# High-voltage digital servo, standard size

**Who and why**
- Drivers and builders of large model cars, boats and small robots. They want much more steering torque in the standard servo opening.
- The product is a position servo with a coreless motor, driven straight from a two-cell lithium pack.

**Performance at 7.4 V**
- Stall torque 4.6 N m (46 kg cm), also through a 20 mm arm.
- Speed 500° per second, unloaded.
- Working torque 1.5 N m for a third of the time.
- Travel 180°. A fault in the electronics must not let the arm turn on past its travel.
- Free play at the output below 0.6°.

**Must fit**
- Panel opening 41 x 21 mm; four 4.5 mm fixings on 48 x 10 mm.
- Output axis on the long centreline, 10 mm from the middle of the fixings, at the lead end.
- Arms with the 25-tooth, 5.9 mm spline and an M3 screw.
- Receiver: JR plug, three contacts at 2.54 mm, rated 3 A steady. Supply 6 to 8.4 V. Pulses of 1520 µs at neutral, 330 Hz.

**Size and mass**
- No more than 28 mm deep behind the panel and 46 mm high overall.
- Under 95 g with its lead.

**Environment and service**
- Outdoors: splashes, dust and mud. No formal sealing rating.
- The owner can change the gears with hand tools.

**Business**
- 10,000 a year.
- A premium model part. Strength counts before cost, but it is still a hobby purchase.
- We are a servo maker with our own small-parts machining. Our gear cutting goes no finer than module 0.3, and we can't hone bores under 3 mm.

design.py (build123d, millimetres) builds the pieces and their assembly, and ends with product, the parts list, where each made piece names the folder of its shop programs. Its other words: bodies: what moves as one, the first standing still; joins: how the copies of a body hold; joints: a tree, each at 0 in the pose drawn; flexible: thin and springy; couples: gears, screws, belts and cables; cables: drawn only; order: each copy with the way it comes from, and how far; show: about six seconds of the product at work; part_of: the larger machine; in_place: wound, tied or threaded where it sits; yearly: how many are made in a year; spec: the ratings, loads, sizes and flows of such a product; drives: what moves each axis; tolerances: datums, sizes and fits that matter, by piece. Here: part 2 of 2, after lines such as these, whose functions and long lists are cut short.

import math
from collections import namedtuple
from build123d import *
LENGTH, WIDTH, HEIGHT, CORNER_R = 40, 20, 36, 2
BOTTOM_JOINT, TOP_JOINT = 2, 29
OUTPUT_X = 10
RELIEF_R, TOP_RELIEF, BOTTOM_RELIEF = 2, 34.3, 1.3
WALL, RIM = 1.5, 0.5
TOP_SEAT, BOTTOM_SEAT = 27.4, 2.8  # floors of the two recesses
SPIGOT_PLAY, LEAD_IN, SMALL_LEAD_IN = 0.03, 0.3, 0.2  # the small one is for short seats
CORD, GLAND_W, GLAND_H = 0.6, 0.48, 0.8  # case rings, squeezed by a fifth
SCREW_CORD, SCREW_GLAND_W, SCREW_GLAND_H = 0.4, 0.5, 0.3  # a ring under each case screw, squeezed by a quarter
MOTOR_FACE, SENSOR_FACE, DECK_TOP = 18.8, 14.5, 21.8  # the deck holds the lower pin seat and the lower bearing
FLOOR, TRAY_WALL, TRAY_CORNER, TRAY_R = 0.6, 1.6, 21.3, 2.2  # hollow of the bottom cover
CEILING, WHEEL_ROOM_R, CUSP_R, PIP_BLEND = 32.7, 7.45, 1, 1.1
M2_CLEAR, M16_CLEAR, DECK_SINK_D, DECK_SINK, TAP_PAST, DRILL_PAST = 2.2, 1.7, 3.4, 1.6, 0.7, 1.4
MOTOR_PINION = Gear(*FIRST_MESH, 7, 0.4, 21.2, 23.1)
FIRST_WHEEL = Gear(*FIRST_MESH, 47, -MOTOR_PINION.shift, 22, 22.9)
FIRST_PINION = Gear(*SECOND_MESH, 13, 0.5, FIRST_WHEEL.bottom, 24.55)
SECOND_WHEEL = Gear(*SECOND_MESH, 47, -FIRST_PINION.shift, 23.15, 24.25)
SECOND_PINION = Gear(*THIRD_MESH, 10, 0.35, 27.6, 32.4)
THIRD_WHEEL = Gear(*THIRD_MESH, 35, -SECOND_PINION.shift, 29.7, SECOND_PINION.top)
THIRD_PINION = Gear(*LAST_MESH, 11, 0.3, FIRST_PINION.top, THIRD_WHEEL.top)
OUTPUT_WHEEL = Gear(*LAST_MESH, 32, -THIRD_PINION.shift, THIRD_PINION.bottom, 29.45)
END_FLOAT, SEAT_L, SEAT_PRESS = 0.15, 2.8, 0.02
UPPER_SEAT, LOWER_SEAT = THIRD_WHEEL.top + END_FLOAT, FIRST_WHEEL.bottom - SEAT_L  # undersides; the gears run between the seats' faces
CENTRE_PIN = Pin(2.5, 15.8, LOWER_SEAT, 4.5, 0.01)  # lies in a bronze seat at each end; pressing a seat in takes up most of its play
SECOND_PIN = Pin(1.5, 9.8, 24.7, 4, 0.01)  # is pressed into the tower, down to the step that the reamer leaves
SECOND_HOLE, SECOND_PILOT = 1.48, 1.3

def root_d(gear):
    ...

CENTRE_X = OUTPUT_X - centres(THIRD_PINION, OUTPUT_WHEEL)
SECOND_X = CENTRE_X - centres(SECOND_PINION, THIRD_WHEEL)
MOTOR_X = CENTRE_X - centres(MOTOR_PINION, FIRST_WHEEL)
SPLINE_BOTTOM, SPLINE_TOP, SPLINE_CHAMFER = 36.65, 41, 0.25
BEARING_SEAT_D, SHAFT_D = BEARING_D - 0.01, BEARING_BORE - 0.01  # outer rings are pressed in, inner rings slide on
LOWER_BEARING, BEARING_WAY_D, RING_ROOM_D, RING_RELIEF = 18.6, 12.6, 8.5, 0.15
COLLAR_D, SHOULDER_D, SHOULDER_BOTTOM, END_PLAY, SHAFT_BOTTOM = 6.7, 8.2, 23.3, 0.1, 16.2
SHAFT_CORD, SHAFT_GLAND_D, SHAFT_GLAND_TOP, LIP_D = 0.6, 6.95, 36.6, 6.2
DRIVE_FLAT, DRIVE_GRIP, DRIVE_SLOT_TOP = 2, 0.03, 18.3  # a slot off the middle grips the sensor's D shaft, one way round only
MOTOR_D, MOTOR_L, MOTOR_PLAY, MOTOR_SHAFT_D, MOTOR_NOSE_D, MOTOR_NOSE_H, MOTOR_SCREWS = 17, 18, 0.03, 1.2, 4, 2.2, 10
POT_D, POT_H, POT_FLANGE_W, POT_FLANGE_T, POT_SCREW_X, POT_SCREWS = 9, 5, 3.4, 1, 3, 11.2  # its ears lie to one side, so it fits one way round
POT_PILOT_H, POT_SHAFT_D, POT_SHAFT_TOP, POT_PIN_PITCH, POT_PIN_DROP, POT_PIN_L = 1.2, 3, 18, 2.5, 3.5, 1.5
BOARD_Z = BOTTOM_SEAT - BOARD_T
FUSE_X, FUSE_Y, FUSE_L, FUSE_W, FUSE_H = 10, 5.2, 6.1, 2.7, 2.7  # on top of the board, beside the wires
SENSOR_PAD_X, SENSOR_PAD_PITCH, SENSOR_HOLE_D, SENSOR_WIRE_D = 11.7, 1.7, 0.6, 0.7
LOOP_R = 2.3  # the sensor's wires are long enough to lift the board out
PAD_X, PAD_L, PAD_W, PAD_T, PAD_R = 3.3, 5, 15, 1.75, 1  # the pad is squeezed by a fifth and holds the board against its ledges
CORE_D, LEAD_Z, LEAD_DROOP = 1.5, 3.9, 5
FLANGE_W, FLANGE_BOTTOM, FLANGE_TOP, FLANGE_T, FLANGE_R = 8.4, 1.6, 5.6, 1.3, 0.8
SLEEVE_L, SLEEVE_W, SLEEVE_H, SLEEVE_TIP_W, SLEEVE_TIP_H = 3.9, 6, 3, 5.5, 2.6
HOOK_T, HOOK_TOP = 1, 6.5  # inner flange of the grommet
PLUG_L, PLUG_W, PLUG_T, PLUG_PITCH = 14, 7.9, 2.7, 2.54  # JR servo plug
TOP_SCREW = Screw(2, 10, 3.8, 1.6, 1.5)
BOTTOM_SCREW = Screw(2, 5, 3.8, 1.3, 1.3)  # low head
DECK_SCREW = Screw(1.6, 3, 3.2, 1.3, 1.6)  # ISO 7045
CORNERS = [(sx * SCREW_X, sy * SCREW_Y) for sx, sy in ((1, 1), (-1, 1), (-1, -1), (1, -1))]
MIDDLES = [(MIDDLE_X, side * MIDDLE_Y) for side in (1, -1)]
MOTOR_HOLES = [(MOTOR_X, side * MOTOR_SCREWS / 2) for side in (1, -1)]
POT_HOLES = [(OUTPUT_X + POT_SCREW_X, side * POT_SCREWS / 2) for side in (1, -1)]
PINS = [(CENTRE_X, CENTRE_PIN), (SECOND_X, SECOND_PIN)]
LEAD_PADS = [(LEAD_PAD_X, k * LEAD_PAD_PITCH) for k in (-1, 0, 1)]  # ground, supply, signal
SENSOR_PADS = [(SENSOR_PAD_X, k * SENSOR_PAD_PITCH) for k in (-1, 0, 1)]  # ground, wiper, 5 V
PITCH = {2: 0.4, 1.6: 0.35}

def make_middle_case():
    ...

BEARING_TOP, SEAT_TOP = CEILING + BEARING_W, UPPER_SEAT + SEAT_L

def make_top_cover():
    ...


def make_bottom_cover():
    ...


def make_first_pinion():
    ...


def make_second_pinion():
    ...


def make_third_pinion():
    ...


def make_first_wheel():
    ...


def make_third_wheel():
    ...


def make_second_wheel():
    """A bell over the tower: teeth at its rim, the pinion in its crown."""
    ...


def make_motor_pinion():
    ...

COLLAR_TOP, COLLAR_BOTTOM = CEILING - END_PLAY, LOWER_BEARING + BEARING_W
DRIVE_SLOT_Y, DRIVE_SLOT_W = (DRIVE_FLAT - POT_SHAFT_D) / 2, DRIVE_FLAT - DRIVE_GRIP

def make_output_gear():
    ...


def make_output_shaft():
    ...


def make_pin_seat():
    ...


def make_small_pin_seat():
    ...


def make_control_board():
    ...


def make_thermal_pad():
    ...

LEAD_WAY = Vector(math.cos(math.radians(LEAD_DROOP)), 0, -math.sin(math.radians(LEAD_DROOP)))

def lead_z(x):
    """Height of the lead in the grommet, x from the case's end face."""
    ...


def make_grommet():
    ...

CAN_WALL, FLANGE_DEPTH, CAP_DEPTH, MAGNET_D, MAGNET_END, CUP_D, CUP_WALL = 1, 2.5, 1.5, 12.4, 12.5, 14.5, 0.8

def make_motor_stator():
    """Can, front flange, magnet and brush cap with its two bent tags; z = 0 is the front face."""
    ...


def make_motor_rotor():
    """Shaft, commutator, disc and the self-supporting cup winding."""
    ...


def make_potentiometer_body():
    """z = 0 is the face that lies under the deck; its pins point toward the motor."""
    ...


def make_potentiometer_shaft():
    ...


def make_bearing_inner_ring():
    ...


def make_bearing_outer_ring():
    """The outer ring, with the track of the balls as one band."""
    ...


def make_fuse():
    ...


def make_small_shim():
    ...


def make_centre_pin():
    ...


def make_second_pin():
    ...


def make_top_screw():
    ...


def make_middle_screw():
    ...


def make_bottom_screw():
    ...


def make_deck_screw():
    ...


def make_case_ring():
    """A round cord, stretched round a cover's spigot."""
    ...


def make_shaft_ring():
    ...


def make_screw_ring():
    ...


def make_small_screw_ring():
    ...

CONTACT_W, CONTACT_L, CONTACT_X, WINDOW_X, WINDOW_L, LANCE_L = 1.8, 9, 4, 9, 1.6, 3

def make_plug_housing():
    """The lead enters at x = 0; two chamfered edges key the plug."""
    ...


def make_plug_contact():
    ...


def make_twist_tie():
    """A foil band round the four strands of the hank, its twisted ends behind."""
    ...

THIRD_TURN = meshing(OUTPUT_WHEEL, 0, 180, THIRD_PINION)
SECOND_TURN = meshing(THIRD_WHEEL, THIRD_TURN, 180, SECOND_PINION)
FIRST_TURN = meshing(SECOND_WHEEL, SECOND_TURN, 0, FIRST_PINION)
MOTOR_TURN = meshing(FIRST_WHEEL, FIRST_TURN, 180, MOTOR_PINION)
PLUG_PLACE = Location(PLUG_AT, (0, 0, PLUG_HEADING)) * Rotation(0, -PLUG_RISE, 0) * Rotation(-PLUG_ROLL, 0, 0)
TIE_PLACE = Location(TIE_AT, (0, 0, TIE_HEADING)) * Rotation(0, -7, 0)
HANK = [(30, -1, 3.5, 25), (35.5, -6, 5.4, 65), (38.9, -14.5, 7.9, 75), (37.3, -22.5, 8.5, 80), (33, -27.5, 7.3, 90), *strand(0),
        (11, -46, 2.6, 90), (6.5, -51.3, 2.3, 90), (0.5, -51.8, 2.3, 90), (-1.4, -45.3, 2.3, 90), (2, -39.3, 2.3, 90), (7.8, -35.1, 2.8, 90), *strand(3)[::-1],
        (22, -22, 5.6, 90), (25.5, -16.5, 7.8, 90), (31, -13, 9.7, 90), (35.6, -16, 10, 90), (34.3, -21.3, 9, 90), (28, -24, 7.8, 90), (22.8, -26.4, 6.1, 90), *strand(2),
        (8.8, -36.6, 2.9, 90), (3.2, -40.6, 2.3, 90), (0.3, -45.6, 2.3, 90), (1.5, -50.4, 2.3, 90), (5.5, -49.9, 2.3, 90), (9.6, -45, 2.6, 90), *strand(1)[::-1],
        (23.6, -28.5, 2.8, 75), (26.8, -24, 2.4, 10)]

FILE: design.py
def core(k):
    """One core of the lead: -1 brown, 0 red, 1 orange."""
    plug_way = (PLUG_PLACE * Pos(1, 0, 0)).position - PLUG_PLACE.position
    middle = [Vector(LENGTH / 2 + FLANGE_T + SLEEVE_L, 0, lead_z(FLANGE_T + SLEEVE_L)), *[Vector(p[:3]) for p in HANK], PLUG_PLACE.position]
    points = [(Vector(*LEAD_PADS[k + 1], BOTTOM_SEAT), Vector(1, 0, 1)), (Vector(LENGTH / 2 - WALL - HOOK_T, k * CORE_D, lead_z(-WALL - HOOK_T)), LEAD_WAY), (middle[0] + Vector(0, k * CORE_D, 0), LEAD_WAY)]
    for before, here, after, (*_, roll) in zip(middle, middle[1:], middle[2:], HANK):
        way = ((here - before).normalized() + (after - here).normalized()).normalized()
        left, lean = Vector(0, 0, 1).cross(way).normalized(), math.radians(roll)
        points.append((here + (left * math.cos(lean) + Vector(0, 0, math.sin(lean))) * k * CORE_D, way))
    points += [((PLUG_PLACE * Pos(x, k * PLUG_PITCH, 0)).position, plug_way) for x in (0, CONTACT_X)]
    return [["case", list(p), list(way.normalized())] for p, way in points]


def sensor_wire(k):
    """From a pin of the sensor, out toward the motor and back, down to its pad."""
    (pad_x, pad_y), pin_x, pin_y, high = SENSOR_PADS[k + 1], OUTPUT_X - POT_D / 2 - POT_PIN_L, k * POT_PIN_PITCH, SENSOR_FACE - POT_PIN_DROP
    down, out, back, low = [0, 0, -1], [-1, 0, 0], [1, 0, 0], high - 2 * LOOP_R
    points = [([pin_x, pin_y, high], out), ([pin_x - LOOP_R, pin_y, high - LOOP_R], down), ([pin_x, pin_y, low], back),
              ([pad_x - LOOP_R, pad_y, low], back), ([pad_x, pad_y, low - LOOP_R], down), ([pad_x, pad_y, BOTTOM_SEAT], down)]
    return [["case", at, way] for at, way in points]


if __name__ == "__main__":
    top_screw, middle_screw, bottom_screw, deck_screw, pin_seat = make_top_screw(), make_middle_screw(), make_bottom_screw(), make_deck_screw(), make_pin_seat()
    inner_ring, outer_ring, case_ring, screw_ring, contact = make_bearing_inner_ring(), make_bearing_outer_ring(), make_case_ring(), make_screw_ring(), make_plug_contact()
    assembly = Compound(children=[
        Location() * make_middle_case(),  # Middle case-1
        Location() * make_top_cover(),  # Top cover-1
        Location() * make_bottom_cover(),  # Bottom cover-1
        Location((OUTPUT_X, 0, 0)) * make_output_shaft(),  # Output shaft-1
        Location((OUTPUT_X, 0, 0)) * make_output_gear(),  # Output gear-1
        Location((CENTRE_X, 0, 0), (0, 0, THIRD_TURN)) * make_third_pinion(),  # Third pinion-1
        Location((CENTRE_X, 0, 0), (0, 0, THIRD_TURN)) * make_third_wheel(),  # Third wheel-1
        Location((SECOND_X, 0, 0), (0, 0, SECOND_TURN)) * make_second_pinion(),  # Second pinion-1
        Location((SECOND_X, 0, 0), (0, 0, SECOND_TURN)) * make_second_wheel(),  # Second wheel-1
        Location((CENTRE_X, 0, 0), (0, 0, FIRST_TURN)) * make_first_pinion(),  # First pinion-1
        Location((CENTRE_X, 0, 0), (0, 0, FIRST_TURN)) * make_first_wheel(),  # First wheel-1
        Location((MOTOR_X, 0, 0), (0, 0, MOTOR_TURN)) * make_motor_pinion(),  # Motor pinion-1
        Location((MOTOR_X, 0, MOTOR_FACE)) * make_motor_stator(),  # Motor stator-1
        Location((MOTOR_X, 0, MOTOR_FACE), (0, 0, MOTOR_TURN)) * make_motor_rotor(),  # Motor rotor-1
        Location((CENTRE_X, 0, CENTRE_PIN.bottom)) * make_centre_pin(),  # Centre pin-1
        Location((SECOND_X, 0, SECOND_PIN.bottom)) * make_second_pin(),  # Second pin-1
        Location((CENTRE_X, 0, UPPER_SEAT)) * pin_seat,  # Pin seat-1
        Location((CENTRE_X, 0, LOWER_SEAT + SEAT_L), (180, 0, 0)) * pin_seat,  # Pin seat-2
        Location((SECOND_X, 0, UPPER_SEAT)) * make_small_pin_seat(),  # Small pin seat-1
        Location((SECOND_X, 0, TOP_SEAT)) * make_small_shim(),  # Small shim-1
        *[Location((OUTPUT_X, 0, z)) * inner_ring for z in (LOWER_BEARING, CEILING)],  # Bearing inner ring
        *[Location((OUTPUT_X, 0, z)) * outer_ring for z in (LOWER_BEARING, CEILING)],  # Bearing outer ring
        Location((OUTPUT_X, 0, (BEARING_TOP + RING_RELIEF + SHAFT_GLAND_TOP) / 2)) * make_shaft_ring(),  # Shaft ring-1
        *[Location((0, 0, z + GLAND_H / 2)) * case_ring for z in (TOP_SEAT, BOTTOM_JOINT)],  # Case ring
        *[Location((*p, z)) * screw_ring for z in (TOP_RELIEF - SCREW_GLAND_H / 2, BOTTOM_RELIEF + SCREW_GLAND_H / 2) for p in CORNERS],  # Screw ring
        *[Location((*p, TOP_RELIEF - SCREW_GLAND_H / 2)) * make_small_screw_ring() for p in MIDDLES],  # Small screw ring
        Location((OUTPUT_X, 0, SENSOR_FACE)) * make_potentiometer_body(),  # Potentiometer body-1
        Location((OUTPUT_X, 0, SENSOR_FACE)) * make_potentiometer_shaft(),  # Potentiometer shaft-1
        Location((0, 0, BOARD_Z)) * make_control_board(),  # Control board-1
        Location((FUSE_X, FUSE_Y, BOTTOM_SEAT)) * make_fuse(),  # Fuse-1
        Location((PAD_X, 0, FLOOR)) * make_thermal_pad(),  # Thermal pad-1
        Location((LENGTH / 2, 0, 0)) * make_grommet(),  # Grommet-1
        *[Location((*p, DECK_TOP - DECK_SINK)) * deck_screw for p in MOTOR_HOLES],  # Deck screw
        *[Location((*p, SENSOR_FACE - POT_FLANGE_T), (180, 0, 0)) * deck_screw for p in POT_HOLES],  # Deck screw
        *[Location((*p, TOP_RELIEF)) * top_screw for p in CORNERS],  # Top screw
        *[Location((*p, TOP_RELIEF)) * middle_screw for p in MIDDLES],  # Middle screw
        *[Location((*p, BOTTOM_RELIEF), (180, 0, 0)) * bottom_screw for p in CORNERS],  # Bottom screw
        PLUG_PLACE * make_plug_housing(),  # Plug housing-1
        *[PLUG_PLACE * Pos(CONTACT_X, k * PLUG_PITCH, 0) * contact for k in (-1, 0, 1)],  # Plug contact
        TIE_PLACE * make_twist_tie(),  # Twist tie-1
    ])


def copies(name, count, first=1):
    return [f"{name}-{k}" for k in range(first, first + count)]


def made(folder, material, finish):
    return {"folder": folder, "material": material, "finish": finish}


def hinge(name, x, **more):
    return {"name": name, "type": "hinge", "on": "case", "moves": name, "at": [x, 0, DECK_TOP], "axis": [0, 0, 1], **more}


def mesh(follows, drive, pinion_gear, wheel_gear, between):
    return {"follows": follows, "drive": drive, "ratio": -wheel_gear.teeth / pinion_gear.teeth, "between": between}


def tapped(pitch_of, depth):
    return [{"male": False, "d": DECK_SCREW.d, "pitch": 0.35, "from": [0, side * pitch_of / 2, 0], "to": [0, side * pitch_of / 2, -depth]} for side in (1, -1)]


def socket_screw(kind, size, grams):
    return {"bought": f"{kind} socket screw M{size.d} x {size.length}, head {size.head_d} x {size.head_h}, class 10.9", "material": "steel", "finish": "blackened steel", "grams": grams,
            "threads": [{"male": True, "d": size.d, "pitch": PITCH[size.d], "from": [0, 0, 0], "to": [0, 0, -size.length]}]}


def held(x, z, d, position=0.025):
    """A seat on one of the gear axes."""
    return {"at": [x, 0, z], "d": d, "size": "H7", "position": position}


def placed(x, y, z, band=0.02):
    return {"at": [x, y, z], "place": band}


def sides(inset, z, band):
    """The four walls of a spigot or recess."""
    return [placed(sx * (LENGTH / 2 - inset), sy * (WIDTH / 2 - inset) + 4 * sx, z, band) for sx, sy in ((1, 0), (-1, 0), (0, 1), (0, -1))]


def between_faces(bottom, top, r):
    """A piece whose length counts toward the gears' end float."""
    return {"datums": [[r, 0, bottom]], "features": [placed(r, 0, top)]}


def put(names, way, travel):
    return {"put": names, "from": [0, 0, way], "travel": travel}


ALUMINIUM, GEAR_STEEL, ANODISED = "aluminium 6061-T6", "case-hardening steel 16MnCr5", "black anodised"
MOTOR = "coreless DC motor 17 x 18, hardened shaft 1.2, end 1 with flat, 7.4 V, 23400 rpm free, 14 W at 2.9 A, stall 30 mN m at 10.2 A"
POTENTIOMETER = "servo potentiometer 9 mm, 5k linear, 220 deg, D shaft 3"
BEARING = "ball bearing L-1260, 6 x 12 x 3, open, clearance MC4, static rating 360 N"
PLUG = "JR servo plug, 3 sockets at 2.54, crimped on its lead of 3 x 0.33 mm2"
TRAVEL, STALL = 90, 4.6

product = {
    "name": "High-voltage coreless digital servo, standard size, 46 kg cm",
    "yearly": 10000,
    "pieces": {
        "Middle case": made("middle_case", ALUMINIUM, ANODISED),
        "Top cover": made("top_cover", ALUMINIUM, ANODISED),
        "Bottom cover": made("bottom_cover", ALUMINIUM, ANODISED),
        "Output shaft": made("output_shaft", GEAR_STEEL, "steel"),
        "Output gear": made("output_gear", GEAR_STEEL, "steel"),
        "Third pinion": made("third_pinion", GEAR_STEEL, "steel"),
        "Third wheel": made("third_wheel", GEAR_STEEL, "steel"),
        "Second pinion": made("second_pinion", GEAR_STEEL, "steel"),
        "Second wheel": made("second_wheel", GEAR_STEEL, "steel"),
        "First pinion": made("first_pinion", GEAR_STEEL, "steel"),
        "First wheel": made("first_wheel", GEAR_STEEL, "steel"),
        "Motor pinion": made("motor_pinion", GEAR_STEEL, "steel"),
        "Pin seat": made("pin_seat", "phosphor bronze", "bronze"),
        "Small pin seat": made("small_pin_seat", "phosphor bronze", "bronze"),
        "Control board": made("control_board", "FR4", "green"),
        "Thermal pad": made("thermal_pad", "silicone", "grey rubber"),  # a soft, ceramic-filled gap pad
        "Grommet": made("grommet", "silicone", "black rubber"),
        "Motor stator": {"bought": MOTOR, "material": "steel, nickel plated", "finish": "nickel", "grams": 15, "threads": tapped(MOTOR_SCREWS, FLANGE_DEPTH)},
        "Motor rotor": {"bought": MOTOR, "material": "copper winding on a steel shaft", "finish": "copper", "grams": 3},
        "Potentiometer body": {"bought": POTENTIOMETER, "material": "PBT-GF30", "finish": "black plastic", "grams": 0.8},
        "Potentiometer shaft": {"bought": POTENTIOMETER, "material": "acetal (POM)", "finish": "black plastic", "grams": 0.1},
        "Fuse": {"bought": "slow chip fuse 5 A, 6.1 x 2.7 x 2.7, carries 10 A for 1 s, opens within 3 s at 15 A and 0.1 s at 40 A, breaks 100 A at 8.4 V DC",
                 "material": "ceramic, plated ends", "finish": "white plastic", "grams": 0.1},
        "Bearing inner ring": {"bought": BEARING, "material": "bearing steel 100Cr6", "finish": "steel", "grams": 0.4},
        "Bearing outer ring": {"bought": BEARING, "material": "bearing steel 100Cr6", "finish": "steel", "grams": 0.8},
        "Centre pin": {"bought": "needle roller 2.5 x 15.8, flat ends, grade G2, DIN 5402-3", "material": "hardened steel, 60 HRC", "finish": "ground steel", "grams": 0.6},
        "Second pin": {"bought": "needle roller 1.5 x 9.8, flat ends, grade G2, DIN 5402-3", "material": "hardened steel, 60 HRC", "finish": "ground steel", "grams": 0.14},
        "Small shim": {"bought": "precision shim washer 1.6 x 3 x 0.2, steel", "material": "steel strip, cold rolled", "finish": "steel", "grams": 0.008},
        "Shaft ring": {"bought": "ORING 6x0.6", "material": "rubber NBR", "finish": "black rubber"},
        "Case ring": {"bought": "O-ring, cord 0.6, 110 round, NBR", "material": "rubber NBR", "finish": "black rubber", "grams": 0.04},
        "Screw ring": {"bought": "ORING 2x0.4", "material": "rubber NBR", "finish": "black rubber"},
        "Small screw ring": {"bought": "ORING 1.6x0.4", "material": "rubber NBR", "finish": "black rubber"},
        # The screws are set with medium thread lock, M2 at 0.15 N m and M1.6 at 0.08; gears, pins and bearings are greased.
        "Top screw": socket_screw("knurled", TOP_SCREW, 0.31),
        "Bottom screw": socket_screw("low head", BOTTOM_SCREW, 0.19),
        "Middle screw": {"bought": "ISO4762 M1.6x10", "finish": "blackened steel"},
        "Deck screw": {"bought": "ISO7045 M1.6x3"},
        "Plug housing": {"bought": PLUG, "material": "PA6", "finish": "black plastic", "grams": 0.2},
        "Plug contact": {"bought": PLUG, "material": "phosphor bronze", "finish": "gold", "grams": 0.07},
        "Twist tie": {"bought": "twist tie 4 mm, foil on soft wire", "material": "PET foil on steel wire", "finish": "gold", "grams": 0.1, "flexible": True},
    },
    "bodies": {
        "case": ["Middle case-1"],
        "output": ["Output shaft-1", "Output gear-1", *copies("Bearing inner ring", 2), "Potentiometer shaft-1"],
        "third gear": ["Third pinion-1", "Third wheel-1"],
        "second gear": ["Second pinion-1", "Second wheel-1"],
        "first gear": ["First pinion-1", "First wheel-1"],
        "rotor": ["Motor rotor-1", "Motor pinion-1"],
    },
    "joins": [
        *[[f"{stage} pinion-1", f"{stage} wheel-1", "glue"] for stage in ("First", "Second", "Third")],  # retaining compound; the teeth of the stub carry the torque
        ["Output gear-1", "Output shaft-1", "glue"],  # likewise
        ["Motor pinion-1", "Motor rotor-1", "glue"],  # retaining compound; the flat carries the torque
        ["Bearing outer ring-1", "Middle case-1", "press"],
        ["Bearing outer ring-2", "Top cover-1", "press"],
        ["Second pin-1", "Middle case-1", "press"],
        ["Pin seat-2", "Middle case-1", "press"],
        *[[seat, "Top cover-1", "press"] for seat in ("Pin seat-1", "Small pin seat-1")],
        ["Control board-1", "Motor stator-1", "solder"],
        ["Fuse-1", "Control board-1", "solder"],
        ["Thermal pad-1", "Control board-1", "glue"],  # self-adhesive; the bottom cover fits either way round
    ],
    "joints": [
        hinge("output", OUTPUT_X, range=[-TRAVEL, TRAVEL]),  # the controller's travel; the lug meets the deck's shoulders at STOP_ANGLE
        hinge("third gear", CENTRE_X),
        hinge("second gear", SECOND_X),
        hinge("first gear", CENTRE_X),
        hinge("rotor", MOTOR_X),
    ],
    "couples": [
        mesh("third gear", "output", THIRD_PINION, OUTPUT_WHEEL, ["Third pinion-1", "Output gear-1"]),
        mesh("second gear", "third gear", SECOND_PINION, THIRD_WHEEL, ["Second pinion-1", "Third wheel-1"]),
        mesh("first gear", "second gear", FIRST_PINION, SECOND_WHEEL, ["First pinion-1", "Second wheel-1"]),
        mesh("rotor", "first gear", MOTOR_PINION, FIRST_WHEEL, ["Motor pinion-1", "First wheel-1"]),
    ],
    "drives": [{"joint": "output", "by": ["Motor stator-1", "Motor rotor-1"], "rated": 1.5, "peak": STALL, "speed": 500, "brake": False}],  # rated for a third of the time
    # Supply: 6 to 8.4 V from the receiver on the red core, return on the brown. At 7.4 V: 0.3 A running free, 2.9 A at the rated torque, 9 A at stall.
    # Motor: the H-bridge Q1 to Q4 on the control board, through the motor's two tags, which are soldered into the board.
    # 5 V rail: regulator U2, 10 mA, for the controller U1, the amplifier U3 and the potentiometer; three wires reach that, its wiper on an analogue input.
    # Command: pulses of 1520 us at neutral, 330 Hz, 3 to 5 V, on the orange core, read by the controller's comparator.
    # Protection: U1 reads the motor current from the amplifier U3 at the shunt R14, 0.2 V an ampere, and the motor's heat at the thermistor R15 beside its brush cap.
    # The firmware, which is not given here, chops the current at 10 A whatever the supply, and folds it back to 3 A, the plug's steady rating, after 30 A2 s (0.3 s of stall,
    # 20 K in the winding); it derates further from 70 C at the thermistor.
    # The slow 5 A fuse F1, between the red core and the bridge, opens if the bridge shorts.
    # There is no brake or stop line: cutting the supply stops it.
    "cables": [
        *[{"d": CORE_D, "finish": colour, "through": core(k)} for k, colour in ((-1, "#4a2a26 plastic"), (0, "#e8302a plastic"), (1, "#f79a3c plastic"))],
        *[{"d": SENSOR_WIRE_D, "finish": colour, "through": sensor_wire(k)} for k, colour in ((-1, "black plastic"), (0, "white plastic"), (1, "red plastic"))],
    ],
    "order": [
        {"put": ["Middle case-1"]},
        put(["Pin seat-2", "Second pin-1"], 1, 12),
        put(["Bearing inner ring-1", "Bearing outer ring-1"], 1, 12),
        {"group": "motor", "steps": [{"put": ["Motor stator-1", "Motor rotor-1"]}, put(["Motor pinion-1"], 1, 5)]},
        put(["@motor"], -1, 25),
        put(copies("Deck screw", 2), 1, 15),
        put(["Potentiometer body-1", "Potentiometer shaft-1"], -1, 20),
        put(copies("Deck screw", 2, 3), -1, 18),
        put(["Centre pin-1", "Small shim-1"], 1, 12),
        {"group": "first gear", "steps": [{"put": ["First wheel-1"]}, put(["First pinion-1"], 1, 4)]},
        put(["@first gear"], 1, 15),
        {"group": "second gear", "steps": [{"put": ["Second wheel-1"]}, put(["Second pinion-1"], 1, 4)]},
        put(["@second gear"], 1, 14),
        {"group": "output", "steps": [{"put": ["Output shaft-1"]}, put(["Output gear-1"], 1, 18)]},
        put(["@output"], 1, 20),
        {"group": "third gear", "steps": [{"put": ["Third wheel-1"]}, put(["Third pinion-1"], -1, 4)]},
        put(["@third gear"], 1, 18),
        {"group": "top", "steps": [{"put": ["Top cover-1"]}, put(["Pin seat-1", "Small pin seat-1", "Shaft ring-1"], -1, 12), put(["Bearing inner ring-2", "Bearing outer ring-2"], -1, 10),
                                   put(["Case ring-1"], -1, 3)]},
        put(["@top"], 1, 16),
        put(copies("Screw ring", 4) + copies("Small screw ring", 2), 1, 4),
        put(copies("Top screw", 4) + copies("Middle screw", 2), 1, 14),
        put(["Grommet-1"], -1, 8),
        {"group": "board", "steps": [{"put": ["Control board-1"]}, put(["Fuse-1"], 1, 4)]},
        put(["@board"], -1, 6),
        put(["Thermal pad-1"], -1, 4),
        {"group": "bottom", "steps": [{"put": ["Bottom cover-1"]}, put(["Case ring-2"], 1, 4)]},
        put(["@bottom"], -1, 6),
        put(copies("Screw ring", 4, 5), -1, 4),
        put(copies("Bottom screw", 4), -1, 8),
        # The plug comes crimped on the lead, which is threaded through the grommet, glued in it and soldered before the board goes in
        put(["Plug housing-1", *copies("Plug contact", 3)], 1, 10),
        {"put": ["Twist tie-1"], "in_place": "tied"},
    ],
    "show": [{"move": {"output": TRAVEL}, "seconds": 1.5}, {"move": {"output": -TRAVEL}, "seconds": 3}, {"move": {"output": 0}, "seconds": 1.5}],
    "tolerances": {
        "Middle case": {"general": "ISO 2768-fH", "datums": [[0, WIDTH / 2 - 1, TOP_SEAT], [OUTPUT_X + BEARING_SEAT_D / 2, 0, LOWER_BEARING + 1]], "features": [
            held(OUTPUT_X, LOWER_BEARING + 1, BEARING_SEAT_D), held(CENTRE_X, LOWER_SEAT + 1, CENTRE_PIN.seat_d), held(SECOND_X, TOP_SEAT - 1, SECOND_HOLE),
            held(MOTOR_X, MOTOR_FACE - 1, MOTOR_D, 0.05), *sides(RIM, TOP_SEAT + 1, SPIGOT_PLAY / 2),  # the walls of both recesses lie in these four planes
            placed(CENTRE_X, 1.8, LOWER_SEAT), placed(OUTPUT_X, 5, LOWER_BEARING), placed(OUTPUT_X, 7.5, DECK_TOP, 0.05)]},
        "Top cover": {"general": "ISO 2768-fH", "datums": [[0, WIDTH / 2 - 1.3, TOP_SEAT], [OUTPUT_X + BEARING_SEAT_D / 2, 0, CEILING + 1]], "features": [
            held(OUTPUT_X, CEILING + 1, BEARING_SEAT_D), *[held(x, CEILING + 1, axle.seat_d) for x, axle in PINS], {"at": [OUTPUT_X, 0, SHAFT_GLAND_TOP - 0.3], "d": SHAFT_GLAND_D, "size": "H9"},
            *sides(RIM + SPIGOT_PLAY, TOP_JOINT - 0.4, SPIGOT_PLAY / 2), *sides(RIM + GLAND_W, TOP_SEAT + 0.5, 0.02),
            *[placed(x, 1.6, SEAT_TOP) for x, _ in PINS], placed(OUTPUT_X, 5, BEARING_TOP), placed(OUTPUT_X, 7.5, CEILING, 0.05)]},
        "Bottom cover": {"general": "ISO 2768-fH", "datums": [[0, WIDTH / 2 - 1.3, BOTTOM_SEAT]], "features": sides(RIM + GLAND_W, BOTTOM_SEAT - 0.5, 0.02)},
        "Output shaft": {"datums": [[0, COLLAR_D / 2 - 0.15, COLLAR_BOTTOM], [0, SHAFT_D / 2, LOWER_BEARING + 1]], "features": [
            placed(0, COLLAR_D / 2 - 0.15, COLLAR_TOP), *[placed(0, DRIVE_SLOT_Y + side * DRIVE_SLOT_W / 2, DRIVE_SLOT_TOP - 1, 0.012) for side in (1, -1)]]},
        **{f"{stage} pinion": between_faces(gear.bottom, gear.top, root_d(gear) / 2 - 0.1) for stage, gear in (("First", FIRST_PINION), ("Second", SECOND_PINION), ("Third", THIRD_PINION))},
        **{name: between_faces(0, SEAT_L, axle.seat_d / 2 - 0.5) for name, axle in (("Pin seat", CENTRE_PIN), ("Small pin seat", SECOND_PIN))},
    },
    "part_of": "radio-controlled vehicle",
    "spec": {"grams": 83, "size": [None, None, SPLINE_TOP], "volts": 7.4, "watts": 20, "use": "vehicle",  # watts taken at the rated torque
             "mates": [["Output shaft-1", "M3"]], "loads": [{"joint": "output", "newton_metres": STALL}]},
}
